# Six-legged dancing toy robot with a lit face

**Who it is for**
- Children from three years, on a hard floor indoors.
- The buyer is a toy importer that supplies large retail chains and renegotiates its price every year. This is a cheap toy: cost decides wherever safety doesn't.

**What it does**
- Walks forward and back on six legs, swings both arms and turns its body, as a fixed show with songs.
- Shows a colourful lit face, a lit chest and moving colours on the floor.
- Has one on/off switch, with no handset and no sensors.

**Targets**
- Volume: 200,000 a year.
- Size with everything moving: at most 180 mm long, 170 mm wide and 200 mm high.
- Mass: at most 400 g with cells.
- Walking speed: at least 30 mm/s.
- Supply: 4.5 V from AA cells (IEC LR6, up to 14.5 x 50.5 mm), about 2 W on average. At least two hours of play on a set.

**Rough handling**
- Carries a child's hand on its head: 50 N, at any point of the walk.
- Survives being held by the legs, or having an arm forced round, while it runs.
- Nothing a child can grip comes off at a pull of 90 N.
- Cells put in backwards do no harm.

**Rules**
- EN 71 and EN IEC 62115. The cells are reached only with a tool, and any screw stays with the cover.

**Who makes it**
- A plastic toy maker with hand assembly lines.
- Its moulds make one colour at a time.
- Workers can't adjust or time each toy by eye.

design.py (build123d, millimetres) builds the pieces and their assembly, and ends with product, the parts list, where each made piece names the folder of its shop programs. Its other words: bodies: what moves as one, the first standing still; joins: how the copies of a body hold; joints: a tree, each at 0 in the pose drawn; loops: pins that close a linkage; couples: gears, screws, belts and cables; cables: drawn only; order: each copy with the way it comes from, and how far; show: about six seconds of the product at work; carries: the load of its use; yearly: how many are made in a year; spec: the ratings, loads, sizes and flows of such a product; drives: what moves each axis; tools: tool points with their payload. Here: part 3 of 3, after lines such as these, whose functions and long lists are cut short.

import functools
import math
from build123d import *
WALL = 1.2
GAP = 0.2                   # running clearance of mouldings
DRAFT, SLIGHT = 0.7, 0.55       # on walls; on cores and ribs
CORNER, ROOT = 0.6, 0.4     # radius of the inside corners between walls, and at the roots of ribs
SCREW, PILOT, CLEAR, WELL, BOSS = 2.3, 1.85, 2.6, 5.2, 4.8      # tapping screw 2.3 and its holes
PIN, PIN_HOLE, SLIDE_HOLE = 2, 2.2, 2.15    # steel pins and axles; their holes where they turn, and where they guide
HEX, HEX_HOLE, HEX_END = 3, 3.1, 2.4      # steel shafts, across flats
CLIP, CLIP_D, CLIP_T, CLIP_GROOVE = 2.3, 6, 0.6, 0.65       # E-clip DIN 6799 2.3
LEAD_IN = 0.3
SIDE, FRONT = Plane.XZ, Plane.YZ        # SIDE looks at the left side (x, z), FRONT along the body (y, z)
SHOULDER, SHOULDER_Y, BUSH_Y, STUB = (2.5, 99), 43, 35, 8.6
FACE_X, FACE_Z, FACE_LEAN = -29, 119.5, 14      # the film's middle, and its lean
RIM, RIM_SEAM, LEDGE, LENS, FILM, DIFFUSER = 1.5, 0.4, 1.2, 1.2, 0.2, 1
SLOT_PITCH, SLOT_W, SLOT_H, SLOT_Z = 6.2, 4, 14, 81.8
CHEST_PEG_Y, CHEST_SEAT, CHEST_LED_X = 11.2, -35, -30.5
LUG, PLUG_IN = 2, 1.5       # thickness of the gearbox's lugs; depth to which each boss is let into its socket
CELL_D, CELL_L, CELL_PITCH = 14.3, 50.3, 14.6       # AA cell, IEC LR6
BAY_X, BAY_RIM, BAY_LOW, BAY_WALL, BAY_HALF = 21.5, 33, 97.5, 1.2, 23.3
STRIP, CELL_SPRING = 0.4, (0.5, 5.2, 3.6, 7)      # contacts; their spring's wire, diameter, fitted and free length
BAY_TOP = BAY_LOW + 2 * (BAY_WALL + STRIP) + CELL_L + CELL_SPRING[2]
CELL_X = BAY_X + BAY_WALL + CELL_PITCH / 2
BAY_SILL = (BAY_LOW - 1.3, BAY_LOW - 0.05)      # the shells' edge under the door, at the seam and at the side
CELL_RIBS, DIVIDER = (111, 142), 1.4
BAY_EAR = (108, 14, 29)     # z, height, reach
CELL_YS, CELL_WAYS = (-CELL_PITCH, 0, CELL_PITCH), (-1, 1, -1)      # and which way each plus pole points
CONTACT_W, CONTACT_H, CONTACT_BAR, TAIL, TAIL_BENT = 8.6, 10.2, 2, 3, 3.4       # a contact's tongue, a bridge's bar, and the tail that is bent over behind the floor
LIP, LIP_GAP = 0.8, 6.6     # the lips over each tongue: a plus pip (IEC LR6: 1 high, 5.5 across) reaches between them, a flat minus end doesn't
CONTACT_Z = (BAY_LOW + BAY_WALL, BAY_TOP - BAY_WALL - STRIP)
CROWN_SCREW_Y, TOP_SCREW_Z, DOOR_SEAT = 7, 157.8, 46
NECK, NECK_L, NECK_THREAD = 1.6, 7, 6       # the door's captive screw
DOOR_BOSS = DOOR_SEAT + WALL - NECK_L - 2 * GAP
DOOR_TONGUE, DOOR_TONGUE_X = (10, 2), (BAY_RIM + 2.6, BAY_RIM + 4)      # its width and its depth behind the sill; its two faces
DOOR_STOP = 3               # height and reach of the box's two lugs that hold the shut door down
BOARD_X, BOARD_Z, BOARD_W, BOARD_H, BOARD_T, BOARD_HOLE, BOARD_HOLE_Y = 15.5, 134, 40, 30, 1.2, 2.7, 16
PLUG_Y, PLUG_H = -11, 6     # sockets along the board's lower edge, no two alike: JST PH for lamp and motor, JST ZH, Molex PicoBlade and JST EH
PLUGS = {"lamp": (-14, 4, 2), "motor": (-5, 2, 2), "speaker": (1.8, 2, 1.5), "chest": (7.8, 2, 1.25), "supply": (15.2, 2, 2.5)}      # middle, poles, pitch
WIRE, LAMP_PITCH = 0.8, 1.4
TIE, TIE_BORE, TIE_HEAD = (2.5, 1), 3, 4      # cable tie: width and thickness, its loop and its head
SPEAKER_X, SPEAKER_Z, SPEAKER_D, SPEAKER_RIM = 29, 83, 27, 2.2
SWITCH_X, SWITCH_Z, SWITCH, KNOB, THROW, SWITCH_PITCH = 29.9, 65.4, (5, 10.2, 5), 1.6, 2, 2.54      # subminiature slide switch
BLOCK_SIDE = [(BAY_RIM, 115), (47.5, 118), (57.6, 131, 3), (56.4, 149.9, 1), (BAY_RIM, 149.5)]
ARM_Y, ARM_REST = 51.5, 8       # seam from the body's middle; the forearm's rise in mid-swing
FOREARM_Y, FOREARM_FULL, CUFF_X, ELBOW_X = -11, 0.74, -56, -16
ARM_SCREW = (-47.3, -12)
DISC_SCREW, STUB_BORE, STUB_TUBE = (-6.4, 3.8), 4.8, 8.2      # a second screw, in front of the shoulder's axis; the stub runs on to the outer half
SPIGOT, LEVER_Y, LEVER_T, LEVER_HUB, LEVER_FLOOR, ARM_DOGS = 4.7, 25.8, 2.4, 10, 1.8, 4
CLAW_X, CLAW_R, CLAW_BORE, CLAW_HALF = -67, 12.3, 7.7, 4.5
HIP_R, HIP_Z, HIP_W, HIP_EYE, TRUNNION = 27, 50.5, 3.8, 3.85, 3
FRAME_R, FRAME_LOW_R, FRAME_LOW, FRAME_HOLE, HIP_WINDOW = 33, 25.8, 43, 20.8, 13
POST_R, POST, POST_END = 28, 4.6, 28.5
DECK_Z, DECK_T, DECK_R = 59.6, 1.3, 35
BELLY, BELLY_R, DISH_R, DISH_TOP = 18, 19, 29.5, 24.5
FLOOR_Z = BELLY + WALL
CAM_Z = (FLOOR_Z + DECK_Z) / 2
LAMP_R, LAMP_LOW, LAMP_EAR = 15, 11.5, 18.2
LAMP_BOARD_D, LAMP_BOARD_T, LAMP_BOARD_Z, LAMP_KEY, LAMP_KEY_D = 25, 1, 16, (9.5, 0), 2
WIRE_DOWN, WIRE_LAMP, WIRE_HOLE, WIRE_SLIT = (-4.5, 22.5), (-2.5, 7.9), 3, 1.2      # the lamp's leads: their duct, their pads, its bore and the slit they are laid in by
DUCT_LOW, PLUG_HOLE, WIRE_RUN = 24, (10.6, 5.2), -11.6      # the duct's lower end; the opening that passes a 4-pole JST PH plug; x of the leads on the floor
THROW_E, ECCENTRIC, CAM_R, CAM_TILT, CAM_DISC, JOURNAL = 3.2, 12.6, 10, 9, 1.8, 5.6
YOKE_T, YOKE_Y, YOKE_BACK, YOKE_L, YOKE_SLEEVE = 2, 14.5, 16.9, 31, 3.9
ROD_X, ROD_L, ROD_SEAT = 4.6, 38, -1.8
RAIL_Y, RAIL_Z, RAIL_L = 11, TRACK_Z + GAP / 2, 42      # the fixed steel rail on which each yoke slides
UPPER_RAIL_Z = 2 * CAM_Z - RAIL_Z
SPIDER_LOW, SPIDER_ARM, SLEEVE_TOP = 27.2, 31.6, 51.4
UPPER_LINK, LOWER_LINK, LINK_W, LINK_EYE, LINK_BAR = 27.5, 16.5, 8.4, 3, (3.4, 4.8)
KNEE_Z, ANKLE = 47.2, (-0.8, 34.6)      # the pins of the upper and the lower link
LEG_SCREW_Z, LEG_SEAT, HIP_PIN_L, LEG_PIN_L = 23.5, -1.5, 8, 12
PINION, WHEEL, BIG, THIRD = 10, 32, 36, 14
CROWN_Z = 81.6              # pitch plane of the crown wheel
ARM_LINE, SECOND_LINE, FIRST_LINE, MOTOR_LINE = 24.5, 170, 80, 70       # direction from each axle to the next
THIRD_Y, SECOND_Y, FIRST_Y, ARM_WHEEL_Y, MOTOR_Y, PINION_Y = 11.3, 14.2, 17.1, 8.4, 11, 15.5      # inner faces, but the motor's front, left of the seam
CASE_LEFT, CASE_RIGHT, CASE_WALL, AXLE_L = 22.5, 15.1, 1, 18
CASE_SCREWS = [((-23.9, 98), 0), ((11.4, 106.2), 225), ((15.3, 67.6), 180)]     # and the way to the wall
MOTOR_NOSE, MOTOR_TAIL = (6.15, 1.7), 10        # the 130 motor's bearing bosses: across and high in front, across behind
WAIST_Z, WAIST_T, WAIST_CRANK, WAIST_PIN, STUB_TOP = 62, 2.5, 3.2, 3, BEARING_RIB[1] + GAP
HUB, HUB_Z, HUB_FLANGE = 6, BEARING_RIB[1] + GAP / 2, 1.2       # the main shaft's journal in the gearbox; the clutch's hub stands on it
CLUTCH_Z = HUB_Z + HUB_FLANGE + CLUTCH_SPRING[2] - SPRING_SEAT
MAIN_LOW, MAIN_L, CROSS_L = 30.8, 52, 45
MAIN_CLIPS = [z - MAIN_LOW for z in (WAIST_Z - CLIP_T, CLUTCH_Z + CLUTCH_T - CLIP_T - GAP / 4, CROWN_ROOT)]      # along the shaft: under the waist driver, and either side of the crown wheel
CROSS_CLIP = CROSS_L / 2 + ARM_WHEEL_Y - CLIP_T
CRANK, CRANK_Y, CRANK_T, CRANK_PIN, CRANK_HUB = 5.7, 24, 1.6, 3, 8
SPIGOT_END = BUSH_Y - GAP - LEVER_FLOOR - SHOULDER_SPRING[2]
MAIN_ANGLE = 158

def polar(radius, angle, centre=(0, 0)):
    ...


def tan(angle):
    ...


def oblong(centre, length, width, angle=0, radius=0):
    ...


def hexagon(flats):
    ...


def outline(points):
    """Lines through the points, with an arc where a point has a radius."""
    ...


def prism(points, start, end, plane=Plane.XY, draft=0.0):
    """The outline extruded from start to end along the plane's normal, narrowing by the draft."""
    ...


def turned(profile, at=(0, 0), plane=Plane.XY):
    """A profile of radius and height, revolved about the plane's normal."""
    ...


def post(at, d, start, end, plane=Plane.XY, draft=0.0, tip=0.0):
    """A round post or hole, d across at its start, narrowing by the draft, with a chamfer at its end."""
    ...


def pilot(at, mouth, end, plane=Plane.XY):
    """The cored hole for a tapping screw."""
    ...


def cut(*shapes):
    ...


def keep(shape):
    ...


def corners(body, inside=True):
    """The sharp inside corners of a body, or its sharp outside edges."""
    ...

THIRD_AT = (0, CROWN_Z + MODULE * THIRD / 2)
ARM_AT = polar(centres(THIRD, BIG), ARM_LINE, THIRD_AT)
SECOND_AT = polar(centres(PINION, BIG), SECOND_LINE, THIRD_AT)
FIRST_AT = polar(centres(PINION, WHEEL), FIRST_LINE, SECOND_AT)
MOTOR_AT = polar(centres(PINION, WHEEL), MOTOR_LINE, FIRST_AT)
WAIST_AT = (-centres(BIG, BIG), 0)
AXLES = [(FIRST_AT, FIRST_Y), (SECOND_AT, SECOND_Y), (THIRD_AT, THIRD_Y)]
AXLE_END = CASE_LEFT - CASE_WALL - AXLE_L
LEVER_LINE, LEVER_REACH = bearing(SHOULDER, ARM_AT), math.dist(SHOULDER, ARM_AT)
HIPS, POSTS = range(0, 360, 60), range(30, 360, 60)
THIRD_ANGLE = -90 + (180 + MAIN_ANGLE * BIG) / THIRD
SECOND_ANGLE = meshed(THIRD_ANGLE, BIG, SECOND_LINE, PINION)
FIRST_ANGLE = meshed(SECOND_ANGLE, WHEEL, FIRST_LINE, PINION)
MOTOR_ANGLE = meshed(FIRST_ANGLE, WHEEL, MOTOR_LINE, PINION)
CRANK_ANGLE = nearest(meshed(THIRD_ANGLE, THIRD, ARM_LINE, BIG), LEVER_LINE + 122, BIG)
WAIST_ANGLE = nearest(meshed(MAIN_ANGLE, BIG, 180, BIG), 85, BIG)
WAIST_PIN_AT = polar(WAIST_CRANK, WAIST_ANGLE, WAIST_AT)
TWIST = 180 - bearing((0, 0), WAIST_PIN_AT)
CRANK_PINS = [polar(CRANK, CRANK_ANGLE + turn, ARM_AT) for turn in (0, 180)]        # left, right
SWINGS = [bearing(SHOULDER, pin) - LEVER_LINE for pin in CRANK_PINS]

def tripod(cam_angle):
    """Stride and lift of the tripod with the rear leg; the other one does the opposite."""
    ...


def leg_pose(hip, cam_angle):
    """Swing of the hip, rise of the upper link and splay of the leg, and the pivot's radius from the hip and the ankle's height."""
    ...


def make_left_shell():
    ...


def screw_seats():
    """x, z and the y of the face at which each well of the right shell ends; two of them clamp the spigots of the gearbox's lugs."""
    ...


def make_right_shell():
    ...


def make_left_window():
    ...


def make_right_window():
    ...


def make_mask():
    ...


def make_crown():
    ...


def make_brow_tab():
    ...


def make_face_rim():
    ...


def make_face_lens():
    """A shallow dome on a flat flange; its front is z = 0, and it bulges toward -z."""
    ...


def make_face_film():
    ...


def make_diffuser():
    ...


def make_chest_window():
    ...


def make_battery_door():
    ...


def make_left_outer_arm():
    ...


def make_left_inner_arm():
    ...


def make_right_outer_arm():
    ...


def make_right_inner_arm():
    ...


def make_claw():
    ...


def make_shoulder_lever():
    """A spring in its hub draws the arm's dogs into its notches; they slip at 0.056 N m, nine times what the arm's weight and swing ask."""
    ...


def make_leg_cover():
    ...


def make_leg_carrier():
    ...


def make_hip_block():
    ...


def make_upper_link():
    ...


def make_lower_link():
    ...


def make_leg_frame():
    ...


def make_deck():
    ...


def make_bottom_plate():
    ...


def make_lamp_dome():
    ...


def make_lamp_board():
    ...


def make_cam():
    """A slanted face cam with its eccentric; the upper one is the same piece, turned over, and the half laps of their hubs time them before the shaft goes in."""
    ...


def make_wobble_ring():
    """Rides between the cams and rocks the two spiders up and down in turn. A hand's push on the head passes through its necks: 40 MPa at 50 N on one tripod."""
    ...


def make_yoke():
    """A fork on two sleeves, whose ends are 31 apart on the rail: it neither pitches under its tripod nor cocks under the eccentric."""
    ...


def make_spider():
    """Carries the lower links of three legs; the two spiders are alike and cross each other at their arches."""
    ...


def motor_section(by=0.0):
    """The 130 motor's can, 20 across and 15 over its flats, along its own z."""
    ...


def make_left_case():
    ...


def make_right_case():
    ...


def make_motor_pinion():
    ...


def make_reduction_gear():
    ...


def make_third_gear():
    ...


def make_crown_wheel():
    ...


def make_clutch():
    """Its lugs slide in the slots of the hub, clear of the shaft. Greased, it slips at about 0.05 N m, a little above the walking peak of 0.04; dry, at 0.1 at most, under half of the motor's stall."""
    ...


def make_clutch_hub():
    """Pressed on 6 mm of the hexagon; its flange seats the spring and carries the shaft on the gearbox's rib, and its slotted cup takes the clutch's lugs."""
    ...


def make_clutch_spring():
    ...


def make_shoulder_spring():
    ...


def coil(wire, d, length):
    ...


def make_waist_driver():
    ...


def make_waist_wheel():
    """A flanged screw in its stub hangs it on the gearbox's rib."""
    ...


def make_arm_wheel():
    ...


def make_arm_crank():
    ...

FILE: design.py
def hex_shaft(length, clips):
    with BuildPart() as shaft:
        with BuildSketch():
            Polygon(*hexagon(HEX), align=None)
        extrude(amount=length)
        keep(turned([(0, 0), (HEX_END / 2, 0), (HEX_END / 2 + 1, 1), (HEX_END / 2 + 1, length - 1), (HEX_END / 2, length), (0, length)]))
        for z in clips:
            low = z - (CLIP_GROOVE - CLIP_T) / 2
            cut(turned([(CLIP / 2, low), (HEX, low), (HEX, low + CLIP_GROOVE), (CLIP / 2, low + CLIP_GROOVE)]))
    return shaft.part


def make_main_shaft():
    return hex_shaft(MAIN_L, MAIN_CLIPS)


def make_cross_shaft():
    return hex_shaft(CROSS_L, [CROSS_CLIP])


# ---------------------------------------------------------------- Battery box and boards
def make_battery_box():
    middle, floor = (BAY_LOW + BAY_TOP) / 2, BAY_X + BAY_WALL
    edge, slot = CONTACT_W / 2 + GAP / 2, STRIP + GAP / 2
    guide = [(edge, -0.5), (edge + 1.1, -0.5), (edge + 1.1, STRIP + LIP), (LIP_GAP / 2, STRIP + LIP), (LIP_GAP / 2, slot), (edge, slot)]
    tip, under = BAY_RIM + DOOR_STOP, BLOCK_SIDE[-1][1] + GAP
    lug = [(BAY_RIM, under), (tip - 2 * LEAD_IN, under + (DOOR_STOP - 2 * LEAD_IN) * tan(1)), (tip, under + 2 * LEAD_IN), (tip, under + DOOR_STOP / 2), (BAY_RIM, under + DOOR_STOP)]
    with BuildPart() as box:
        add(prism(oblong((0, middle), 2 * BAY_HALF, BAY_TOP - BAY_LOW, radius=BAY_WALL + CORNER), BAY_X, tip, FRONT, DRAFT))
        cut(prism(oblong((0, middle), 2 * (BAY_HALF - BAY_WALL) - 0.1, BAY_TOP - BAY_LOW - 2 * BAY_WALL), floor, tip + 1, FRONT, -SLIGHT))
        fillet(corners(box.part).filter_by(lambda edge: abs(edge.center().Y) > CELL_PITCH), CORNER)     # the contacts stand in the corners at the floor's ends
        cut(prism(oblong((0, middle), 60, 60), BAY_RIM, tip + 1, FRONT) - prism(lug, -BAY_HALF, BAY_HALF, SIDE))        # the rim, with a lug over each side wall of the door
        add(prism(oblong((0, BAY_EAR[0]), 2 * BAY_EAR[2], BAY_EAR[1]), BAY_X, floor, FRONT))
        add(prism(oblong((0, TOP_SCREW_Z - 0.3), 2 * CROWN_SCREW_Y + 6, 7, radius=1), BAY_X, floor, FRONT))
        add([post((0, TOP_SCREW_Z), 2 * SCREW, DOOR_BOSS, floor, FRONT, -SLIGHT), prism(oblong((0, BAY_TOP + 0.5), 3, 2), BAY_RIM - 0.5, floor, FRONT, -SLIGHT)])
        add([prism(oblong((y, middle), DIVIDER, CELL_L / 2), floor, floor + 2.8, FRONT) for y in (-CELL_PITCH / 2, CELL_PITCH / 2)])       # ribs between the cells
        add([post((y, BOARD_Z), BOSS, BOARD_X, BAY_X, FRONT, -DRAFT) for y in (-BOARD_HOLE_Y, BOARD_HOLE_Y)])
        fillet(corners(box.part).filter_by(lambda edge: CONTACT_Z[0] + 1 < edge.center().Z < CONTACT_Z[1] - 1), ROOT)       # roots of ears, ribs and bosses
        for y, plus in zip(CELL_YS, CELL_WAYS):
            for way, wall in ((1, BAY_LOW + BAY_WALL), (-1, BAY_TOP - BAY_WALL)):       # at each end a slot for a tongue, a hole for its tail, and the pole's mark
                add([prism([(y + side * u, wall + way * v) for u, v in guide], floor, floor + CONTACT_H - CONTACT_BAR - GAP, FRONT, SLIGHT) for side in (1, -1)])
                cut(prism(oblong((y, wall + way * 0.55), TAIL + 1, 1.1), BAY_X - 1, floor, FRONT))
                cut(*(prism(oblong((y, wall + way * 9), 5, 1, angle), floor, floor - 0.3, FRONT) for angle in ((0,) if way == plus else (0, 90))))
        cut(*(pilot((y, BOARD_Z), BOARD_X, BAY_X + 0.2, FRONT) for y in (-BOARD_HOLE_Y, BOARD_HOLE_Y)))
        cut(pilot((0, TOP_SCREW_Z), DOOR_BOSS, DOOR_BOSS - 7.5, FRONT), post((0, TOP_SCREW_Z), 2.3, BAY_X - 1, DOOR_BOSS - 9, FRONT, SLIGHT))
        cut(*(post((y, TOP_SCREW_Z), CLEAR, BAY_X - 1, floor + 1, FRONT) for y in (-CROWN_SCREW_Y, CROWN_SCREW_Y)))
    return box.part


def contact_outline(tongues, tail):
    """Tongues side by side under a bar, each with a tail that long; the floor of the box is y = 0."""
    half, under, points = CONTACT_W / 2, CONTACT_H - CONTACT_BAR, []
    for x in tongues:
        side = [(half, under, 0.2), (half, 0, 0.8), (TAIL / 2, 0, 0.3), (TAIL / 2, -tail, 0.6 * (tail > 2))]
        points += [*((x - u, *rest) for u, *rest in side), *((x + u, *rest) for u, *rest in side[::-1])]
    return [(tongues[0] - half, CONTACT_H, 1.5), *points[1:-1], (tongues[-1] + half, CONTACT_H, 1.5)]


BRIDGE_TONGUES, END_TONGUES = (-CELL_PITCH / 2, CELL_PITCH / 2), (0,)
TAIL_BACK = BAY_WALL + 0.02
TAIL_L = TAIL_BACK - STRIP + math.pi / 2 * 1.5 * STRIP + TAIL_BENT - 2 * STRIP


def contact(tongues):
    """A contact as it sits in the box, with its tails bent over."""
    root = STRIP
    tail = [(-root, 0), (-TAIL_BACK - STRIP, 0, 2 * STRIP), (-TAIL_BACK - STRIP, TAIL_BENT), (-TAIL_BACK, TAIL_BENT), (-TAIL_BACK, STRIP, STRIP), (-root, STRIP)]
    with BuildPart() as strip:
        extrude(Face(outline(contact_outline(tongues, root))), STRIP, dir=(0, 0, 1))
        add([prism(tail, x - TAIL / 2, x + TAIL / 2, FRONT) for x in tongues])
    return strip.part


def make_bridge_contact():
    return contact(BRIDGE_TONGUES)


def make_end_contact():
    return contact(END_TONGUES)


def make_cell_spring():
    return coil(*CELL_SPRING[:3])


def make_main_board():
    with BuildPart() as board:
        with BuildSketch():
            Rectangle(BOARD_W, BOARD_H)
            with Locations((-BOARD_HOLE_Y, 0), (BOARD_HOLE_Y, 0)):
                Circle(BOARD_HOLE / 2, mode=Mode.SUBTRACT)
        extrude(amount=BOARD_T)
    return board.part


# ---------------------------------------------------------------- Bought parts
def tapping_screw(length, head=4.4):
    with BuildPart() as screw:
        flange = [(head / 2, 0), (head / 2, 0.6), (2.2, 0.6)] if head > 4.4 else [(2.2, 0)]
        add(turned([(0, -length), (0.25, -length), (SCREW / 2, 1.84 - length), (SCREW / 2, 0), *flange, (2.2, 1.1), (1.45, 1.9), (0, 1.9)]))
        for angle in (0, 90):
            cut(prism(oblong((0, 0), 2.4, 0.55, angle), 2, 0.8, draft=8))
    return screw.part


def make_screw():
    return tapping_screw(8)


def make_short_screw():
    return tapping_screw(6)


def make_long_screw():
    return tapping_screw(10)


def make_flanged_screw():
    return tapping_screw(8, 7)


def make_door_screw():
    with BuildPart() as screw:
        add(tapping_screw(NECK_L + NECK_THREAD))
        cut(turned([(NECK / 2, 0), (SCREW, 0), (SCREW, -NECK_L), (NECK / 2, -NECK_L)]))
    return screw.part


def dowel(length):
    with BuildPart() as pin:
        Cylinder(PIN / 2, length, align=(Align.CENTER, Align.CENTER, Align.MIN))
        chamfer(pin.edges().filter_by(GeomType.CIRCLE), 0.2)
    return pin.part


def make_hip_pin():
    return dowel(HIP_PIN_L)


def make_leg_pin():
    return dowel(LEG_PIN_L)


def make_axle():
    return dowel(AXLE_L)


def make_guide_rod():
    return dowel(ROD_L)


def make_yoke_rail():
    return dowel(RAIL_L)


def make_e_clip():
    with BuildPart() as clip:
        with BuildSketch():
            Circle(CLIP_D / 2)
            Circle(CLIP / 2, mode=Mode.SUBTRACT)
            Rectangle(CLIP_D, 0.9 * CLIP, align=(Align.MIN, Align.CENTER), mode=Mode.SUBTRACT)
        extrude(amount=CLIP_T)
    return clip.part


def make_motor():
    with BuildPart() as motor:
        extrude(motor_section(), 25, dir=(0, 0, -1))
        add([post((0, 0), MOTOR_NOSE[0], 0, MOTOR_NOSE[1]), post((0, 0), MOTOR_TAIL, -25, -27)])
        for y in (-6.8, 6.8):           # solder tags
            add(prism(oblong((0, y), 2, 0.4), -25, -28.5))
        cut(post((0, 0), 13, -1, -22), post((0, 0), PIN + 0.06, 2, -26))
    return motor.part


def make_motor_rotor():
    with BuildPart() as rotor:
        add([post((0, 0), PIN, -25.8, 9.5), post((0, 0), 12.2, -4, -15), post((0, 0), 4, -1.1, -21.9)])
    return rotor.part


def make_capacitor():
    with BuildPart() as capacitor:
        add(turned([(0, 0), (2.5, 0, 0.9), (2.5, 2, 0.9), (0, 2)]))
        add(post((0, 1), 0.5, -6.6, 6.6, SIDE))
    return capacitor.part


def make_speaker():
    with BuildPart() as speaker:
        add(turned([(0, -4.6), (7, -4.6), (7.2, -2.2), (8.6, -SPEAKER_RIM / 2), (SPEAKER_D / 2, -SPEAKER_RIM / 2), (SPEAKER_D / 2, SPEAKER_RIM / 2),
                    (SPEAKER_D / 2 - 1.4, SPEAKER_RIM / 2), (4.5, -0.4), (0, 0.5)]))
    return speaker.part


def make_switch():
    with BuildPart() as switch:
        Box(*SWITCH)
        with Locations((SWITCH[0] / 2 - 0.9, 0, 0)):
            Box(1.2, 3.2 + THROW, 2.2, mode=Mode.SUBTRACT)
            with Locations((0.8, 0, 0)):
                Box(1, KNOB + THROW, KNOB + 0.1, mode=Mode.SUBTRACT)
        with Locations([(-SWITCH[0] / 2 - 1.5, y, 0) for y in (-SWITCH_PITCH, 0, SWITCH_PITCH)]):
            Box(3, 0.5, 0.8)
    return switch.part


def make_switch_knob():
    with BuildPart() as knob:
        with Locations((SWITCH[0] / 2 - 0.9, 0, 0)):
            Box(1.1, 3, 2.1)
            Box(6.9, KNOB, KNOB, align=(Align.MIN, Align.CENTER, Align.CENTER))
    return knob.part


def make_led():
    with BuildPart() as led:
        add(turned([(0, 0), (1.9, 0), (1.9, 1), (1.5, 1), (1.5, 5.16, 1.45), (0, 5.16)]))
        with Locations((-1.25, 0, -2), (1.25, 0, -2)):
            Box(0.5, 0.5, 4)
    return led.part


def make_cable_tie():
    with BuildPart() as tie:
        Cylinder(TIE_BORE / 2 + TIE[1], TIE[0])
        with Locations((-(TIE_BORE + TIE_HEAD + TIE[1]) / 2, 0, 0)):
            Box(TIE_HEAD, TIE_HEAD, TIE_HEAD)
        Cylinder(TIE_BORE / 2, TIE_HEAD, mode=Mode.SUBTRACT)
    return tie.part


def make_cell():
    with BuildPart() as cell:
        add(turned([(0, 0), (CELL_D / 2, 0, 0.45), (CELL_D / 2, 49.1, 0.45), (2.55, 49.1), (2.55, CELL_L), (0, CELL_L)]))
    return cell.part


# ---------------------------------------------------------------- Places
CHASSIS = Rot(0, 0, -TWIST)
CAM_ANGLE = MAIN_ANGLE + TWIST
STRIDE, LIFT = tripod(CAM_ANGLE)
MAIN = Rot(0, 0, MAIN_ANGLE)
TURNED_OVER = Pos(0, 0, 2 * CAM_Z) * Rot(180, 0, 0)
YOKES = [CHASSIS * Pos(STRIDE, 0, RAIL_Z), CHASSIS * TURNED_OVER * Pos(-STRIDE, 0, RAIL_Z)]
SPIDERS = [CHASSIS * Pos(STRIDE, 0, LIFT), CHASSIS * Rot(0, 0, 180) * Pos(STRIDE, 0, -LIFT)]
WOBBLE_AXIS = (MAIN * Pos(-tan(CAM_TILT), 0, 1)).position.normalized()
BALL_AT = (CHASSIS * Pos(STRIDE, -math.sqrt(YOKE_Y ** 2 - STRIDE ** 2 - LIFT ** 2), LIFT)).position
WOBBLE_PLACE = Plane((0, 0, CAM_Z), x_dir=BALL_AT, z_dir=WOBBLE_AXIS).location
FILM_PLACE = Plane((FACE_X, 0, FACE_Z), x_dir=(0, 1, 0), z_dir=(1, 0, -tan(FACE_LEAN))).location
ALONG_Y = Rot(90, 0, 0)


def on_side(at, left, angle=0.0):
    """A place on an axle across the body, that far left of the seam, its z to the left."""
    return SIDE.location * Location((*at, left), (0, 0, angle))


def facing(at, way):
    """A place whose z points that way."""
    return Plane(at, z_dir=way).location


def leg_places(hip):
    """Hip, upper link, leg and lower link."""
    swing, rise, splay, pivot, height = leg_pose(hip, CAM_ANGLE)
    block = CHASSIS * Rot(0, 0, hip) * Pos(HIP_R, 0, HIP_Z) * Rot(0, 0, swing)
    upper = block * Rot(0, -rise, 0)
    return block, upper, upper * Pos(UPPER_LINK, 0, 0) * Rot(0, rise - splay, 0) * Pos(0, 0, -KNEE_Z), block * Pos(pivot, 0, height - HIP_Z)


LEGS = [leg_places(hip) for hip in HIPS]

ARMS = [on_side(SHOULDER, side * ARM_Y, swing - ARM_REST) for side, swing in zip((1, -1), SWINGS)]
LEVERS = [on_side(SHOULDER, side * LEVER_Y, LEVER_LINE + swing) * Rot(90 - 90 * side, 0, 0) for side, swing in zip((1, -1), SWINGS)]
SPIGOTS = [place * Pos(0, 0, SPIGOT_END - LEVER_Y) for place in LEVERS]
CROSS_PLACE = on_side(ARM_AT, -CROSS_L / 2, CRANK_ANGLE)
CLIPS = [*(MAIN * Pos(0, 0, MAIN_LOW + z) for z in MAIN_CLIPS), CROSS_PLACE * Pos(0, 0, CROSS_CLIP)]
MOTOR_PLACE = on_side(MOTOR_AT, MOTOR_Y, MOTOR_LINE)
CONTACTS = [Location((BAY_X + BAY_WALL, 0, CONTACT_Z[0]), (0, 0, -90)), Location((BAY_X + BAY_WALL, 0, CONTACT_Z[1] + STRIP), (180, 0, -90))]
SPRING_Z = [CONTACT_Z[1] - CELL_SPRING[2], CONTACT_Z[0] + STRIP, CONTACT_Z[1] - CELL_SPRING[2]]
BOARD_PLACE = Plane((BOARD_X, 0, BOARD_Z), x_dir=(0, -1, 0), z_dir=(-1, 0, 0)).location
LAMP_PLACE = CHASSIS * Pos(0, 0, LAMP_BOARD_Z + LAMP_BOARD_T) * Rot(180, 0, 0)

if __name__ == "__main__":
    screw, short_screw, long_screw, flanged_screw = make_screw(), make_short_screw(), make_long_screw(), make_flanged_screw()
    hip_block, upper_link, lower_link, carrier, cover = make_hip_block(), make_upper_link(), make_lower_link(), make_leg_carrier(), make_leg_cover()
    hip_pin, leg_pin, axle, rod, rail = make_hip_pin(), make_leg_pin(), make_axle(), make_guide_rod(), make_yoke_rail()
    cam, yoke, spider, gear, crank, lever, claw = make_cam(), make_yoke(), make_spider(), make_reduction_gear(), make_arm_crank(), make_shoulder_lever(), make_claw()
    clip, shoulder_spring = make_e_clip(), make_shoulder_spring()
    cell, cell_spring, bridge, end_contact = make_cell(), make_cell_spring(), make_bridge_contact(), make_end_contact()
    assembly = Compound(children=[
        CHASSIS * make_leg_frame(),  # Leg frame
        CHASSIS * make_deck(),  # Deck
        CHASSIS * make_bottom_plate(),  # Bottom plate
        CHASSIS * make_lamp_dome(),  # Lamp dome
        LAMP_PLACE * make_lamp_board(),  # Lamp board
        CHASSIS * Pos(*WIRE_DOWN, DECK_Z - TIE_HEAD / 2 - GAP / 2) * Rot(0, 0, 180) * make_cable_tie(),  # Cable tie
        *[CHASSIS * Pos(*polar(POST_R, angle), DECK_Z + DECK_T) * screw for angle in POSTS[::2]],  # Deck screw
        *[CHASSIS * facing((*polar(POST_R, angle), POST_END - WALL), (0, 0, -1)) * screw for angle in POSTS],  # Plate screw
        *[CHASSIS * facing((x, 0, BELLY - WALL), (0, 0, -1)) * short_screw for x in (-LAMP_EAR, LAMP_EAR)],  # Dome screw
        *[place * yoke for place in YOKES],  # Yoke
        *[CHASSIS * facing((-RAIL_L / 2, y, z), (1, 0, 0)) * rail for y, z in ((-RAIL_Y, RAIL_Z), (RAIL_Y, UPPER_RAIL_Z))],  # Yoke rail
        *[place * Pos(x, -YOKE_Y, ROD_SEAT) * rod for place in YOKES for x in (-ROD_X, ROD_X)],  # Guide rod
        *[place * spider for place in SPIDERS],  # Spider
        *[leg[0] * Rot(-90, 0, 0) * hip_block for leg in LEGS],  # Hip block
        *[leg[0] * ALONG_Y * Pos(0, 0, -HIP_PIN_L / 2) * hip_pin for leg in LEGS],  # Hip pin
        *[leg[1] * upper_link for leg in LEGS],  # Upper link
        *[leg[2] * carrier for leg in LEGS],  # Leg carrier
        *[leg[2] * cover for leg in LEGS],  # Leg cover
        *[leg[2] * on_side(at, -LEG_PIN_L / 2) * leg_pin for leg in LEGS for at in ((0, KNEE_Z), ANKLE)],  # Leg pin
        *[leg[2] * facing((LEG_SEAT - WALL, 0, LEG_SCREW_Z), (-1, 0, 0)) * screw for leg in LEGS],  # Cover screw
        *[leg[3] * lower_link for leg in LEGS],  # Lower link
        *[leg[3] * facing((0, 0, SPIDER_LOW - GAP / 2 - ANKLE[1]), (0, 0, -1)) * flanged_screw for leg in LEGS],  # Flanged screw
        MAIN * Pos(0, 0, MAIN_LOW) * make_main_shaft(),  # Main shaft
        *[MAIN * Pos(0, 0, CAM_Z) * Rot(0, turn, 0) * cam for turn in (0, 180)],  # Cam
        WOBBLE_PLACE * make_wobble_ring(),  # Wobble ring
        MAIN * Pos(0, 0, WAIST_Z) * make_waist_driver(),  # Waist driver
        MAIN * Pos(0, 0, HUB_Z) * make_clutch_hub(),  # Clutch hub
        MAIN * Pos(0, 0, HUB_Z + HUB_FLANGE) * make_clutch_spring(),  # Clutch spring
        MAIN * Pos(0, 0, CLUTCH_Z) * make_clutch(),  # Clutch
        MAIN * Pos(0, 0, CROWN_Z) * make_crown_wheel(),  # Crown wheel
        *[place * clip for place in CLIPS],  # E-clip
        Location((*WAIST_AT, WAIST_Z), (0, 0, WAIST_ANGLE)) * make_waist_wheel(),  # Waist wheel
        Pos(*WAIST_AT, STUB_TOP) * flanged_screw,  # Waist screw
        Location() * make_left_case(),  # Left case
        Location() * make_right_case(),  # Right case
        *[facing((x, LUG, z), (0, 1, 0)) * screw for (x, z), _ in CASE_SCREWS],  # Case screw
        *[on_side(at, AXLE_END) * axle for at, _ in AXLES],  # Axle
        *[on_side(*place, angle) * gear for place, angle in zip(AXLES, (FIRST_ANGLE, SECOND_ANGLE))],  # Reduction gear
        on_side(THIRD_AT, THIRD_Y, THIRD_ANGLE) * make_third_gear(),  # Third gear
        MOTOR_PLACE * make_motor(),  # Motor
        MOTOR_PLACE * make_motor_rotor(),  # Motor rotor
        MOTOR_PLACE * Pos(0, 0, -29.1) * make_capacitor(),  # Capacitor
        on_side(MOTOR_AT, PINION_Y, MOTOR_ANGLE) * make_motor_pinion(),  # Motor pinion
        CROSS_PLACE * make_cross_shaft(),  # Cross shaft
        on_side(ARM_AT, ARM_WHEEL_Y, CRANK_ANGLE) * make_arm_wheel(),  # Arm wheel
        *[on_side(ARM_AT, 0, CRANK_ANGLE) * Rot(0, turn, 0) * Pos(0, 0, CRANK_Y) * crank for turn in (0, 180)],  # Arm crank
        *[place * lever for place in LEVERS],  # Shoulder lever
        *[place * shoulder_spring for place in SPIGOTS],  # Shoulder spring
        *[place * Rot(180, 0, 0) * flanged_screw for place in SPIGOTS],  # Lever screw
        ARMS[0] * make_left_outer_arm(),  # Left outer arm
        ARMS[0] * make_left_inner_arm(),  # Left inner arm
        ARMS[1] * make_right_outer_arm(),  # Right outer arm
        ARMS[1] * make_right_inner_arm(),  # Right inner arm
        *[place * Pos(CLAW_X, FOREARM_Y, 0) * claw for place in ARMS],  # Claw
        *[place * facing((*ARM_SCREW, way * WALL), (0, 0, way)) * screw for place, way in zip(ARMS, (-1, 1))],  # Arm screw
        *[place * facing((*DISC_SCREW, way * WALL), (0, 0, way)) * short_screw for place, way in zip(ARMS, (-1, 1))],  # Shoulder screw
        Location() * make_left_shell(),  # Left shell
        Location() * make_right_shell(),  # Right shell
        *[facing((x, y + WALL, z), (0, 1, 0)) * long_screw for x, z, y in screw_seats()],  # Body screw
        Location() * make_left_window(),  # Left window
        Location() * make_right_window(),  # Right window
        Location() * make_mask(),  # Mask
        Location() * make_crown(),  # Crown
        *[facing((BAY_X + BAY_WALL, y, TOP_SCREW_Z), (1, 0, 0)) * screw for y in (-CROWN_SCREW_Y, CROWN_SCREW_Y)],  # Crown screw
        Location() * make_brow_tab(),  # Brow tab
        Location() * make_face_rim(),  # Face rim
        FILM_PLACE * Pos(0, 0, -LENS) * make_face_lens(),  # Face lens
        FILM_PLACE * make_face_film(),  # Face film
        Location() * make_diffuser(),  # Diffuser
        Location() * make_chest_window(),  # Chest window
        Location((CHEST_LED_X, 0, SLOT_Z), (0, -90, 90)) * make_led(),  # Chest LED
        Location() * make_battery_box(),  # Battery box
        Location() * make_battery_door(),  # Battery door
        facing((DOOR_SEAT + WALL, 0, TOP_SCREW_Z), (1, 0, 0)) * make_door_screw(),  # Door screw
        *[place * Pos(-CELL_PITCH, 0, 0) * end_contact for place in CONTACTS],  # End contact
        *[place * Pos(CELL_PITCH / 2, 0, 0) * bridge for place in CONTACTS],  # Bridge contact
        *[Pos(CELL_X, y, z) * cell_spring for y, z in zip(CELL_YS, SPRING_Z)],  # Cell spring
        *[facing((CELL_X, y, z + CELL_SPRING[2] * (way > 0)), (0, 0, way)) * cell for y, z, way in zip(CELL_YS, SPRING_Z, CELL_WAYS)],  # Cell
        BOARD_PLACE * make_main_board(),  # Main board
        *[BOARD_PLACE * Pos(x, 0, BOARD_T) * short_screw for x in (-BOARD_HOLE_Y, BOARD_HOLE_Y)],  # Board screw
        facing((SPEAKER_X, 0, SPEAKER_Z), (1, 0, 0)) * make_speaker(),  # Speaker
        Pos(SWITCH_X, 0, SWITCH_Z) * make_switch(),  # Switch
        Pos(SWITCH_X, THROW / 2, SWITCH_Z) * make_switch_knob(),  # Switch knob
    ])


# ---------------------------------------------------------------- Product
def point(place, *at):
    return [round(v, 3) for v in (place * Pos(*at)).position]


def way(place, *along):
    return [round(v, 4) for v in (place * Pos(*along)).position - place.position]


def copies(name, count, first=1):
    return [f"{name}-{k}" for k in range(first, first + count)]


def made(name, material, finish):
    return {name: {"folder": name.lower().replace(" ", "_"), "material": material, "finish": finish, **({"set": True} if name in STAKED else {})}}


def steel_pin(name, length):
    return {"bought": name, "material": "steel", "finish": "steel", "grams": round(0.0246 * length, 2)}


def hinge(name, on, moves, at, axis, span=None):
    return {"name": name, "type": "hinge", "on": on, "moves": moves, "at": list(at), "axis": list(axis), **({"range": span} if span else {})}


def across(at):
    return [round(at[0], 3), 0, round(at[1], 3)]


def spread(values, now, margin):
    """The range of a joint over a whole stride, from where it stands."""
    return [round(min(values) - now - margin, 1), round(max(values) - now + margin, 1)]


def put(names, side=None, travel=None):
    return {"put": [names] if isinstance(names, str) else names, **({"from": list(side), "travel": travel} if side else {})}


def clip_on(n):
    return put(f"E-clip-{n}", way(CLIPS[n - 1], -1, 0, 0), CLIP_D)


UP, DOWN, LEFT, RIGHT, FORE, AFT = (0, 0, 1), (0, 0, -1), (0, -1, 0), (0, 1, 0), (-1, 0, 0), (1, 0, 0)
LEG_NAMES = ["rear", "right rear", "right front", "front", "left front", "left rear"]
TURN, HIP_SWING = range(0, 360, 5), 14
ARM_SWING, WAIST_SWING = (math.degrees(math.asin(crank / reach)) for crank, reach in ((CRANK, LEVER_REACH), (WAIST_CRANK, -WAIST_AT[0])))
WHITE, BLACK, BLUE, NATURAL = "#f1f0f7 plastic", "#0e0e12 plastic", "#2f7fe0 plastic", "#ecebe4 plastic"
POM, STAKED = "acetal (POM)", ("Left shell", "Right shell", "Mask", "Bottom plate", "End contact", "Bridge contact")

MADE = [("ABS", WHITE, ["Mask", "Crown", "Brow tab", "Left outer arm", "Left inner arm", "Right outer arm", "Right inner arm", "Leg cover"]),
        ("ABS", BLACK, ["Left shell", "Right shell", "Face rim", "Battery box", "Battery door", "Claw", "Leg frame", "Deck", "Bottom plate", "Leg carrier", "Upper link",
                        "Left case", "Right case"]),
        (POM, BLACK, ["Hip block", "Lower link", "Yoke", "Cam"]), ("PA6-GF30", BLACK, ["Spider", "Wobble ring"]),      # in acetal the spiders would sag by a third of the lift
        (POM, NATURAL, ["Motor pinion", "Reduction gear", "Third gear", "Crown wheel", "Clutch", "Clutch hub", "Waist driver", "Waist wheel", "Arm wheel", "Arm crank",
                        "Shoulder lever"]),
        ("PS", BLUE, ["Left window", "Right window", "Chest window"]), ("PS", "clear", ["Face lens", "Lamp dome"]), ("PS", NATURAL, ["Diffuser"]),
        ("PET", "#27479e plastic", ["Face film"]), ("free-cutting steel 11SMnPb30", "steel", ["Main shaft", "Cross shaft"]),
        ("steel DC01", "nickel", ["End contact", "Bridge contact"]), ("spring steel", "steel", ["Clutch spring", "Shoulder spring"]), ("spring steel", "nickel", ["Cell spring"]),
        ("FR4", "green", ["Main board", "Lamp board"])]
MOTOR, SLIDE_SWITCH = "130 brushed DC motor 4.5 V 0.35 A, 8000 rpm, 1 mN m, knurled shaft", "subminiature slide switch SPDT 28 V DC 3 A"
FLANGED = {"bought": "flanged tapping screw 2.3 x 8", "material": "steel", "finish": "zinc steel", "grams": 0.4,
           "threads": [{"male": True, "d": SCREW, "pitch": -1, "from": [0, 0, 0], "to": [0, 0, -8]}]}
CAPTIVE = {"bought": f"captive tapping screw 2.3 x {NECK_L + NECK_THREAD}, necked to {NECK}", "material": "steel", "finish": "zinc steel", "grams": 0.45,
           "threads": [{"male": True, "d": SCREW, "pitch": -1, "from": [0, 0, -NECK_L], "to": [0, 0, -NECK_L - NECK_THREAD]}]}
BOUGHT = {**{f"{name} screw": {"bought": "TAPPING 2.3x8"} for name in ("Deck", "Plate", "Cover", "Case", "Arm", "Crown")},
          **{f"{name} screw": {"bought": "TAPPING 2.3x6"} for name in ("Dome", "Board", "Shoulder")},
          "Body screw": {"bought": "TAPPING 2.3x10"}, "Flanged screw": FLANGED, "Lever screw": FLANGED, "Waist screw": FLANGED, "Door screw": CAPTIVE,
          # The pins' knurls, 2.1 across, bite into hip block, leg carrier and yoke; they are drawn plain
          "Hip pin": steel_pin(f"steel pin 2 x {HIP_PIN_L}, knurled in the middle", HIP_PIN_L), "Leg pin": steel_pin(f"steel pin 2 x {LEG_PIN_L}, knurled at one end", LEG_PIN_L),
          "Axle": {"bought": f"ISO2338 2x{AXLE_L}"}, "Guide rod": steel_pin(f"steel axle 2 x {ROD_L}, knurled at one end", ROD_L),
          "Yoke rail": steel_pin(f"steel axle 2 x {RAIL_L}", RAIL_L),
          "E-clip": {"bought": f"DIN6799 {CLIP}", "flexible": True},
          "Motor": {"bought": MOTOR, "material": "steel", "finish": "zinc steel", "grams": 11}, "Motor rotor": {"bought": MOTOR, "material": "steel", "finish": "steel", "grams": 6},
          "Capacitor": {"bought": "ceramic disc capacitor 100 nF 50 V", "material": "ceramic", "finish": "#c8873a plastic", "grams": 0.2},
          "Speaker": {"bought": "speaker 27 mm 8 ohm 0.5 W", "material": "steel", "finish": "black plastic", "grams": 6},
          "Switch": {"bought": SLIDE_SWITCH, "material": "steel", "finish": "nickel", "grams": 0.8},
          "Switch knob": {"bought": SLIDE_SWITCH, "material": "PA6", "finish": "black plastic", "grams": 0.05},
          "Cable tie": {"bought": "cable tie 2.5 x 60", "material": "PA6", "finish": "black plastic", "grams": 0.1},
          "Chest LED": {"bought": "LED 3", "finish": "clear"},
          "Cell": {"bought": "CELL AA", "grams": 23}}

bodies = {
    "chassis": ["Leg frame-1", "Deck-1", "Bottom plate-1", "Lamp dome-1", "Lamp board-1", "Cable tie-1", *copies("Yoke rail", 2),
                *copies("Deck screw", 3), *copies("Plate screw", 6), *copies("Dome screw", 2)],
    "torso": [*(f"{name}-1" for name in ("Left shell", "Right shell", "Left window", "Right window", "Mask", "Crown", "Brow tab", "Face rim", "Face lens", "Face film", "Diffuser",
                                         "Chest window", "Chest LED", "Battery box", "Battery door", "Door screw", "Main board", "Speaker", "Switch", "Left case", "Right case",
                                         "Motor", "Capacitor")),
              *(copy for name, count in (("Body screw", 4), ("Crown screw", 2), ("Case screw", 3), ("Board screw", 2), ("Axle", 3), ("End contact", 2), ("Bridge contact", 2),
                                         ("Cell spring", 3), ("Cell", 3)) for copy in copies(name, count))],
    "knob": ["Switch knob-1"], "rotor": ["Motor rotor-1", "Motor pinion-1"], "first gear": ["Reduction gear-1"], "second gear": ["Reduction gear-2"], "third gear": ["Third gear-1"],
    "main shaft": ["Main shaft-1", "Cam-1", "Cam-2", "Waist driver-1", "Clutch hub-1", "Clutch spring-1", "Clutch-1", "Crown wheel-1", *copies("E-clip", 3)],
    "wobble ring": ["Wobble ring-1"], "waist wheel": ["Waist wheel-1", "Waist screw-1"], "cross shaft": ["Cross shaft-1", "Arm wheel-1", "Arm crank-1", "Arm crank-2", "E-clip-4"]}
joints = [
    hinge("waist", "chassis", "torso", (0, 0, DECK_Z), UP, spread((-WAIST_SWING, WAIST_SWING), TWIST, 0.2)),
    hinge("main", "torso", "main shaft", (0, 0, CROWN_Z), UP), hinge("waist wheel", "torso", "waist wheel", (*WAIST_AT, WAIST_Z), UP),
    *(hinge(name, "torso", name, across(at), LEFT) for name, at in (("third gear", THIRD_AT), ("second gear", SECOND_AT), ("first gear", FIRST_AT), ("rotor", MOTOR_AT), ("cross shaft", ARM_AT))),
    hinge("wobble", "main shaft", "wobble ring", (0, 0, CAM_Z), WOBBLE_AXIS),
    {"name": "switch", "type": "slide", "on": "torso", "moves": "knob", "at": [SWITCH_X, 0, SWITCH_Z], "axis": LEFT, "range": [0, THROW]}]
loops = [{"type": "slot", "between": ["chassis", "waist wheel"], "at": [*WAIST_PIN_AT, DECK_Z + DECK_T / 2], "axis": UP, "along": way(CHASSIS, 1, 0, 0)}]
joins = [[a, b, "press"] for a, b in (
    ("Motor pinion-1", "Motor rotor-1"), ("Clutch hub-1", "Main shaft-1"), ("Waist driver-1", "Main shaft-1"), ("Arm wheel-1", "Cross shaft-1"),
    ("Arm crank-1", "Cross shaft-1"), ("Arm crank-2", "Cross shaft-1"))]
joins += [[a, b, "snap"] for a, b in (*((clip, "Main shaft-1") for clip in copies("E-clip", 3)), ("E-clip-4", "Cross shaft-1"), ("Face rim-1", "Left shell-1"), ("Face rim-1", "Right shell-1"))]
joins += [["Left shell-1", "Left window-1", "stake"], ["Right shell-1", "Right window-1", "stake"], ["Mask-1", "Chest window-1", "stake"], ["Mask-1", "Diffuser-1", "stake"],
          ["Bottom plate-1", "Yoke rail-1", "stake"], ["Chest LED-1", "Chest window-1", "glue"],
          *([contact, "Battery box-1", "stake"] for contact in (*copies("End contact", 2), *copies("Bridge contact", 2)))]
joins += [[a, b, "solder"] for a, b in (("Capacitor-1", "Motor-1"), ("Cell spring-1", "End contact-2"), ("Cell spring-2", "Bridge contact-1"), ("Cell spring-3", "Bridge contact-2"))]
sub_assemblies = []

for k, (side, outward, inward) in enumerate((("Left", LEFT, RIGHT), ("Right", RIGHT, LEFT))):
    name, n = side.lower(), k + 1
    bodies[f"{name} arm"] = [f"{side} outer arm-1", f"{side} inner arm-1", f"Claw-{n}", f"Arm screw-{n}", f"Shoulder screw-{n}",
                             f"Shoulder lever-{n}", f"Shoulder spring-{n}", f"Lever screw-{n}"]
    joints.append(hinge(f"{name} shoulder", "torso", f"{name} arm", (SHOULDER[0], outward[1] * SHOULDER_Y, SHOULDER[1]), LEFT, spread((-ARM_SWING, ARM_SWING), SWINGS[k], 0.2)))
    loops.append({"type": "slot", "between": [f"{name} arm", "cross shaft"], "at": [CRANK_PINS[k][0], outward[1] * (LEVER_Y + LEVER_T / 2), CRANK_PINS[k][1]], "axis": LEFT,
                  "along": way(LEVERS[k], 1, 0, 0)})
    sub_assemblies += [
        {"group": f"{name} arm", "steps": [put(f"{side} inner arm-1"), put(f"Claw-{n}", outward, 20), put(f"{side} outer arm-1", outward, 25),
                                           put([f"Arm screw-{n}", f"Shoulder screw-{n}"], inward, 30)]},
        {"group": f"{name} side", "steps": [put(f"{side} shell-1"), put(f"{side} window-1", inward, 45), put(f"@{name} arm", outward, 25), put(f"Shoulder lever-{n}", inward, 45),
                                            put(f"Shoulder spring-{n}", inward, 45), put(f"Lever screw-{n}", inward, 45)]}]

for k, sign in enumerate((1, -1)):
    n, strokes = k + 1, [[sign * v for v in tripod(angle)] for angle in TURN]
    bodies[f"yoke {n}"], bodies[f"spider {n}"] = [f"Yoke-{n}", *copies("Guide rod", 2, 2 * k + 1)], [f"Spider-{n}"]
    joints += [{"name": f"stride {n}", "type": "slide", "on": "chassis", "moves": f"yoke {n}", "at": point(YOKES[k], 0, -RAIL_Y, 0), "axis": way(CHASSIS, 1, 0, 0),
                "range": spread([s[0] for s in strokes], sign * STRIDE, 0.1)},
               {"name": f"lift {n}", "type": "slide", "on": f"yoke {n}", "moves": f"spider {n}", "at": point(SPIDERS[k], 0, -YOKE_Y, CAM_Z), "axis": UP,
                "range": spread([s[1] for s in strokes], sign * LIFT, 0.15)}]
    loops.append({"type": "slot", "between": [f"yoke {n}", "main shaft"], "at": point(MAIN, sign * THROW_E, 0, YOKES[k].position.Z), "axis": UP, "along": way(CHASSIS, 0, 1, 0)})
    loops.append({"type": "slot", "between": [f"spider {n}", "wobble ring"], "at": point(WOBBLE_PLACE, sign * YOKE_Y, 0, 0), "axis": UP, "along": way(CHASSIS, 0, 1, 0)})
    joins += [[rod, f"Yoke-{n}", "press"] for rod in bodies[f"yoke {n}"][1:]]
    sub_assemblies.append({"group": f"yoke {n}", "steps": [put(f"Yoke-{n}"), put(bodies[f"yoke {n}"][1:], (0, 0, sign), 10), put(f"Yoke rail-{n}", way(CHASSIS, 1, 0, 0), 45)]})

for k, (name, hip, (block, upper, leg, lower)) in enumerate(zip(LEG_NAMES, HIPS, LEGS)):
    n, pins, pin_way, now = k + 1, copies("Leg pin", 2, 2 * k + 1), way(block, 0, -1, 0), leg_pose(hip, CAM_ANGLE)
    angles = [(swing, rise, splay - rise, -splay) for swing, rise, splay, *_ in (now, *(leg_pose(hip, angle) for angle in TURN))]
    spans = [spread(column, column[0], 0.8) for column in zip(*angles)]
    bodies |= {f"{name} hip": [f"Hip block-{n}", f"Hip pin-{n}"], f"{name} thigh": [f"Upper link-{n}"],
               f"{name} leg": [f"Leg carrier-{n}", f"Leg cover-{n}", f"Cover screw-{n}", *pins], f"{name} link": [f"Lower link-{n}", f"Flanged screw-{n}"]}
    joints += [hinge(f"{name} hip swing", "chassis", f"{name} hip", point(block, 0, 0, 0), UP, spread((-HIP_SWING, HIP_SWING), now[0], 0)),
               hinge(f"{name} hip lift", f"{name} hip", f"{name} thigh", point(block, 0, 0, 0), pin_way, spans[1]),
               hinge(f"{name} knee", f"{name} thigh", f"{name} leg", point(leg, 0, 0, KNEE_Z), pin_way, spans[2]),
               hinge(f"{name} link", f"{name} leg", f"{name} link", point(lower, LOWER_LINK, 0, 0), pin_way, spans[3])]
    loops += [{"between": [f"{name} link", f"spider {k % 2 + 1}"], "at": point(lower, 0, 0, z - ANKLE[1]), "axis": UP} for z in (SPIDER_LOW, SPIDER_ARM)]     # one pivot, held at both ends
    joins += [[f"Hip pin-{n}", f"Hip block-{n}", "press"], *([pin, f"Leg carrier-{n}", "press"] for pin in pins)]
    sub_assemblies.append({"group": f"{name} leg", "steps": [
        put(f"Leg carrier-{n}"), put(f"Lower link-{n}", way(lower, -1, 0, 0), 25), put(f"Upper link-{n}", way(upper, -1, 0, 0), 25), put(pins, pin_way, 15),
        put(f"Hip block-{n}", way(upper, -1, 0, 0), 10), put(f"Hip pin-{n}", pin_way, 12), put(f"Leg cover-{n}", way(leg, 1, 0, 0), 30), put(f"Cover screw-{n}", way(leg, -1, 0, 0), 20)]})

order = [
    *sub_assemblies,
    {"group": "spiders", "steps": [put("Spider-1"), put("Wobble ring-1", way(CHASSIS, 0, 1, 0), 8), {"put": ["Spider-2"], "path": [way(CHASSIS, 0, 4.5, 0), way(CHASSIS, 32, 0, 0), [0, 0, -30]]}]},
    {"group": "deck", "steps": [put("Deck-1"), {"put": ["Cable tie-1"], "in_place": "tied"}]},
    {"group": "belly", "steps": [put("Bottom plate-1"), put("Lamp board-1", DOWN, 20), put("Lamp dome-1", DOWN, 20), put(copies("Dome screw", 2), DOWN, 25), put("@yoke 1", UP, 20)]},
    {"group": "motor", "steps": [put(["Motor-1", "Motor rotor-1"]), put("Motor pinion-1", LEFT, 10), put("Capacitor-1", RIGHT, 10)]},
    {"group": "waist wheel", "steps": [put("Waist wheel-1"), put("Waist screw-1", UP, 12)]},
    {"group": "main shaft", "steps": [put("Main shaft-1"), clip_on(3), put("Crown wheel-1", DOWN, 55), clip_on(2),
                                      *(put(f"{name}-1", DOWN, 55) for name in ("Clutch", "Clutch spring", "Clutch hub", "Waist driver")), clip_on(1), put("@waist wheel", DOWN, 15)]},
    {"group": "cross shaft", "steps": [put("Cross shaft-1"), clip_on(4), put("Arm wheel-1", LEFT, 20)]},
    {"group": "gearbox", "steps": [put("Left case-1"), put(copies("Axle", 3), RIGHT, 25),
                                   *(put(name, RIGHT, 45) for name in ("Reduction gear-1", "Reduction gear-2", "Third gear-1", "@motor", "@cross shaft", "@main shaft", "Right case-1")),
                                   put(copies("Case screw", 3), RIGHT, 25), put("Arm crank-1", LEFT, 12), put("Arm crank-2", RIGHT, 12)]},
    {"group": "face", "steps": [put("Mask-1"), *(put(f"{name}-1", AFT, 45) for name in ("Chest window", "Chest LED", "Face rim", "Face lens", "Face film", "Diffuser"))]},
    *({"group": f"contact {k + 1}", "steps": [put(contact), put(f"Cell spring-{k + 1}", side, 8)]}
      for k, (contact, side) in enumerate((("End contact-2", DOWN), ("Bridge contact-1", UP), ("Bridge contact-2", DOWN)))),
    {"group": "battery box", "steps": [put("Battery box-1"), *(put(name, AFT, 30) for name in ("End contact-1", "@contact 1", "@contact 2", "@contact 3")),
                                       put("Main board-1", FORE, 10), put(copies("Board screw", 2), FORE, 15)]},
    # The chassis is stacked upward in a nest that has a rest under each spider and each sole; the lamp's leads, with their plug on, are laid into the slits of duct and deck
    put("@belly"), put("Cam-1", UP, 45), put("@spiders", UP, 40), put("Cam-2", UP, 30), put("Leg frame-1", UP, 45), put(copies("Plate screw", 6), DOWN, 35), put("@yoke 2", UP, 45),
    *(put(f"@{name} leg", UP, 65) for name in LEG_NAMES), put(copies("Flanged screw", 6), DOWN, 30), put("@deck", UP, 15), put(copies("Deck screw", 3), UP, 15),
    put("@gearbox", UP, 50), put("@left side", LEFT, 60),
    *(put(name, RIGHT, 70) for name in ("@battery box", "Speaker-1", ["Switch-1", "Switch knob-1"], "Brow tab-1", "@right side")),
    put(copies("Body screw", 4), RIGHT, 50), put("@face", FORE, 80), put("Crown-1", UP, 40), put(copies("Crown screw", 2), AFT, 35), put(copies("Cell", 3), AFT, 30),
    {"put": ["Battery door-1"], "turn": {"at": [DOOR_TONGUE_X[1] + 2, 0, BAY_SILL[0]], "axis": RIGHT, "angle": 20}, "path": [[0, 0, DOOR_TONGUE[1]], [30, 0, 0]]},
    put("Door screw-1", AFT, 20)]


def plug(name, pole):
    """Where a wire leaves its socket on the main board, and a point straight ahead of it."""
    middle, poles, pitch = PLUGS[name]
    return [point(BOARD_PLACE, middle + (pole - (poles - 1) / 2) * pitch, PLUG_Y, BOARD_T + out) for out in (0.5, PLUG_H + 0.5)]


def wire(colour, in_torso, in_chassis=()):
    stops = [*(("torso", Vector(p)) for p in in_torso), *(("chassis", Vector(point(CHASSIS, *p))) for p in in_chassis)]
    runs = [(b - a).normalized() for (_, a), (_, b) in zip(stops, stops[1:])]
    heads = [runs[0], runs[0], *((a + b).normalized() for a, b in zip(runs[1:], runs[2:])), runs[-1]]
    return {"d": WIRE, "finish": f"{colour} plastic", "through": [[body, [round(v, 2) for v in at], [round(v, 3) for v in head]] for (body, at), head in zip(stops, heads)]}


def lamp_wire(colour, pole):
    """The four leads run two by two: down beside the gearbox, through the duct, and along the floor round the rods' track."""
    u, v = (pole // 2 - 0.5) * 1.1, (pole % 2 - 0.5) * 1.1
    (x, y), pad, floor = WIRE_DOWN, (WIRE_LAMP[0], WIRE_LAMP[1] - (pole - 1.5) * LAMP_PITCH), FLOOR_Z + 1.2 - u
    return wire(colour, [*plug("lamp", pole), (2.5 + u, 20.5 + v, 116), (2.5 + u, 20.5 + v, 100), (2.5 + u, 20.5 + v, 82), (u, 22 + v, 72)],
                [*((x + u, y + v, z) for z in (DECK_Z + 2, DECK_Z - TIE_HEAD, FRAME_LOW + 2, FRAME_LOW - 6, DUCT_LOW + 1.5)), (x - 3, y - 1.5 + v, floor + 1.3),
                 (WIRE_RUN - v, YOKE_Y + 2.2, floor + 0.2), (WIRE_RUN - v, YOKE_Y - 2.2, floor), (WIRE_RUN + 4, WIRE_LAMP[1] - v, floor), (*pad, LAMP_BOARD_Z + LAMP_BOARD_T)])


TAIL_X, SWITCH_PIN_X = BAY_X + BAY_WALL - TAIL_BACK - STRIP, SWITCH_X - SWITCH[0] / 2 - 2.5
PLUS_TAIL, MINUS_TAIL = (TAIL_X - 0.2, CELL_PITCH + 1, CONTACT_Z[0] + 2.4), (TAIL_X - 0.2, -CELL_PITCH, CONTACT_Z[1] - 2.4)
cables = [
    wire("red", [PLUS_TAIL, (20.2, 19.4, 99), (20, 19.8, 93), (21, 18, 84), (25, 12.5, 75), (24, 5.5, 68.5), (SWITCH_PIN_X, SWITCH_PITCH, SWITCH_Z)]),
    wire("red", [*plug("supply", 0), (1, -8, 126), (0.5, 10, 126), (6, 18, 112), (12, 22, 101), (18.5, 21.5, 92), (22, 18.5, 82), (25.2, 10, 75), (24, 1.5, 68.5), (SWITCH_PIN_X, 0, SWITCH_Z)]),
    wire("black", [*plug("supply", 1), (1.5, -18, 130), (3, -17.5, 146), (11, -16, 151), (17, -CELL_PITCH, 151), MINUS_TAIL]),
    *(wire(colour, [*plug("motor", k), (-1 - 3 * k, 13, 123), point(MOTOR_PLACE, 7, side * 6, -33), point(MOTOR_PLACE, 1.2, side * 6.8, -28)])
      for k, (colour, side) in enumerate((("red", -1), ("black", 1)))),
    *(wire(colour, [*plug("speaker", k), (2 - k, 8, 124), (4.5 - k, 17, 117), (7.5, 17 + k, 105), (16.5, 16.8 + k, 96), (24.9, 14.9 + k, 92 - k), (24.8, 8 - 2 * k, 92),
                    (SPEAKER_X - SPEAKER_RIM / 2, 3 - 5 * k, 92.5)]) for k, colour in enumerate(("yellow", "white"))),
    *(wire(colour, [*plug("chest", k), (-2 - k, 0, 126 + k), (-9, 17, 123 + k), (-19, 19 + k, 107), (-24, 14 + k, 91), (-24.4, 6 - 2 * k, 85),
                    (CHEST_LED_X + 3.6, 1.25 - 2.5 * k, SLOT_Z + 0.3)]) for k, colour in enumerate(("white", "black"))),
    *(lamp_wire(colour, pole) for pole, colour in enumerate(("white", "red", "green", "blue")))]

product = {
    "name": "Six-legged dancing toy robot with a lit face",
    "yearly": 200000,
    "pieces": {**{name: entry for material, finish, names in MADE for piece in names for name, entry in made(piece, material, finish).items()}, **BOUGHT},
    "bodies": bodies, "joins": joins, "joints": joints, "loops": loops,
    "couples": [{"follows": follows, "drive": drive, "ratio": ratio, "between": [f"{a}", f"{b}"]} for follows, drive, ratio, a, b in (
        ("third gear", "main", BIG / THIRD, "Third gear-1", "Crown wheel-1"), ("second gear", "third gear", -BIG / PINION, "Reduction gear-2", "Third gear-1"),
        ("first gear", "second gear", -WHEEL / PINION, "Reduction gear-1", "Reduction gear-2"), ("rotor", "first gear", -WHEEL / PINION, "Motor pinion-1", "Reduction gear-1"),
        ("cross shaft", "third gear", -THIRD / BIG, "Arm wheel-1", "Third gear-1"), ("waist wheel", "main", -1, "Waist wheel-1", "Waist driver-1"))],
    "drives": [{"joint": "main", "by": ["Motor-1", "Motor rotor-1"], "rated": 0.05, "peak": 0.05, "speed": 506}],      # 1 mN m at 8000 rpm through 94.8 to 1 at 66 % gives 0.06; the greased clutch passes 0.05
    "tools": [{"on": f"Claw-{k + 1}", "at": point(place, CLAW_X, FOREARM_Y, 0), "payload_kg": 0} for k, place in enumerate(ARMS)],
    "carries": [{"on": ["Crown-1"], "newtons": 50}],        # a child's hand on its head
    # One rail: 4.5 V from three AA cells, 0.45 A on average and 1.6 A at the most, through the slide switch (3 A) in the plus lead, a 0.75 A resettable fuse and a MOSFET against reversed cells.
    # The switch cuts the drive. The controller starts the motor (0.27 A walking, 1.1 A for an instant) only after the switch has closed. The clutch slips at about 0.3 A, or dry at 0.55 A at most;
    # if the gears jam, a resettable fuse in the bridge's supply (holds 0.35 A, trips at 0.75 A) cuts the stall current within seconds.
    # All leads are 28 AWG (1.4 A), and each keyed plug fits only its own socket. Supply: J1 (EH, 3 A). Motor: bridge of four MOSFETs (4 A), J2 (PH, 2 A).
    # Speaker: voice chip and push-pull stage, 0.39 A peak, J3 (ZH, 1 A). Chest LED: 15 mA, J4 (PicoBlade, 1 A).
    # Floor lamp: three LEDs of 15 mA, J5 (PH, 4 poles), through the deck and the frame's duct, with a tie under the deck that takes their pull. There are no brakes, encoders or sensors: the dance runs on a timer.
    "cables": cables,
    "order": order,
    "show": [{"light": True, "seconds": 0.5}, {"move": {"main": 1080}, "seconds": 3.5, "steady": True}, {"move": {"main": 360}, "seconds": 2.5, "steady": True}],
    "spec": {"size": [None, None, 170], "grams": 315, "volts": 4.5, "watts": 2},
}
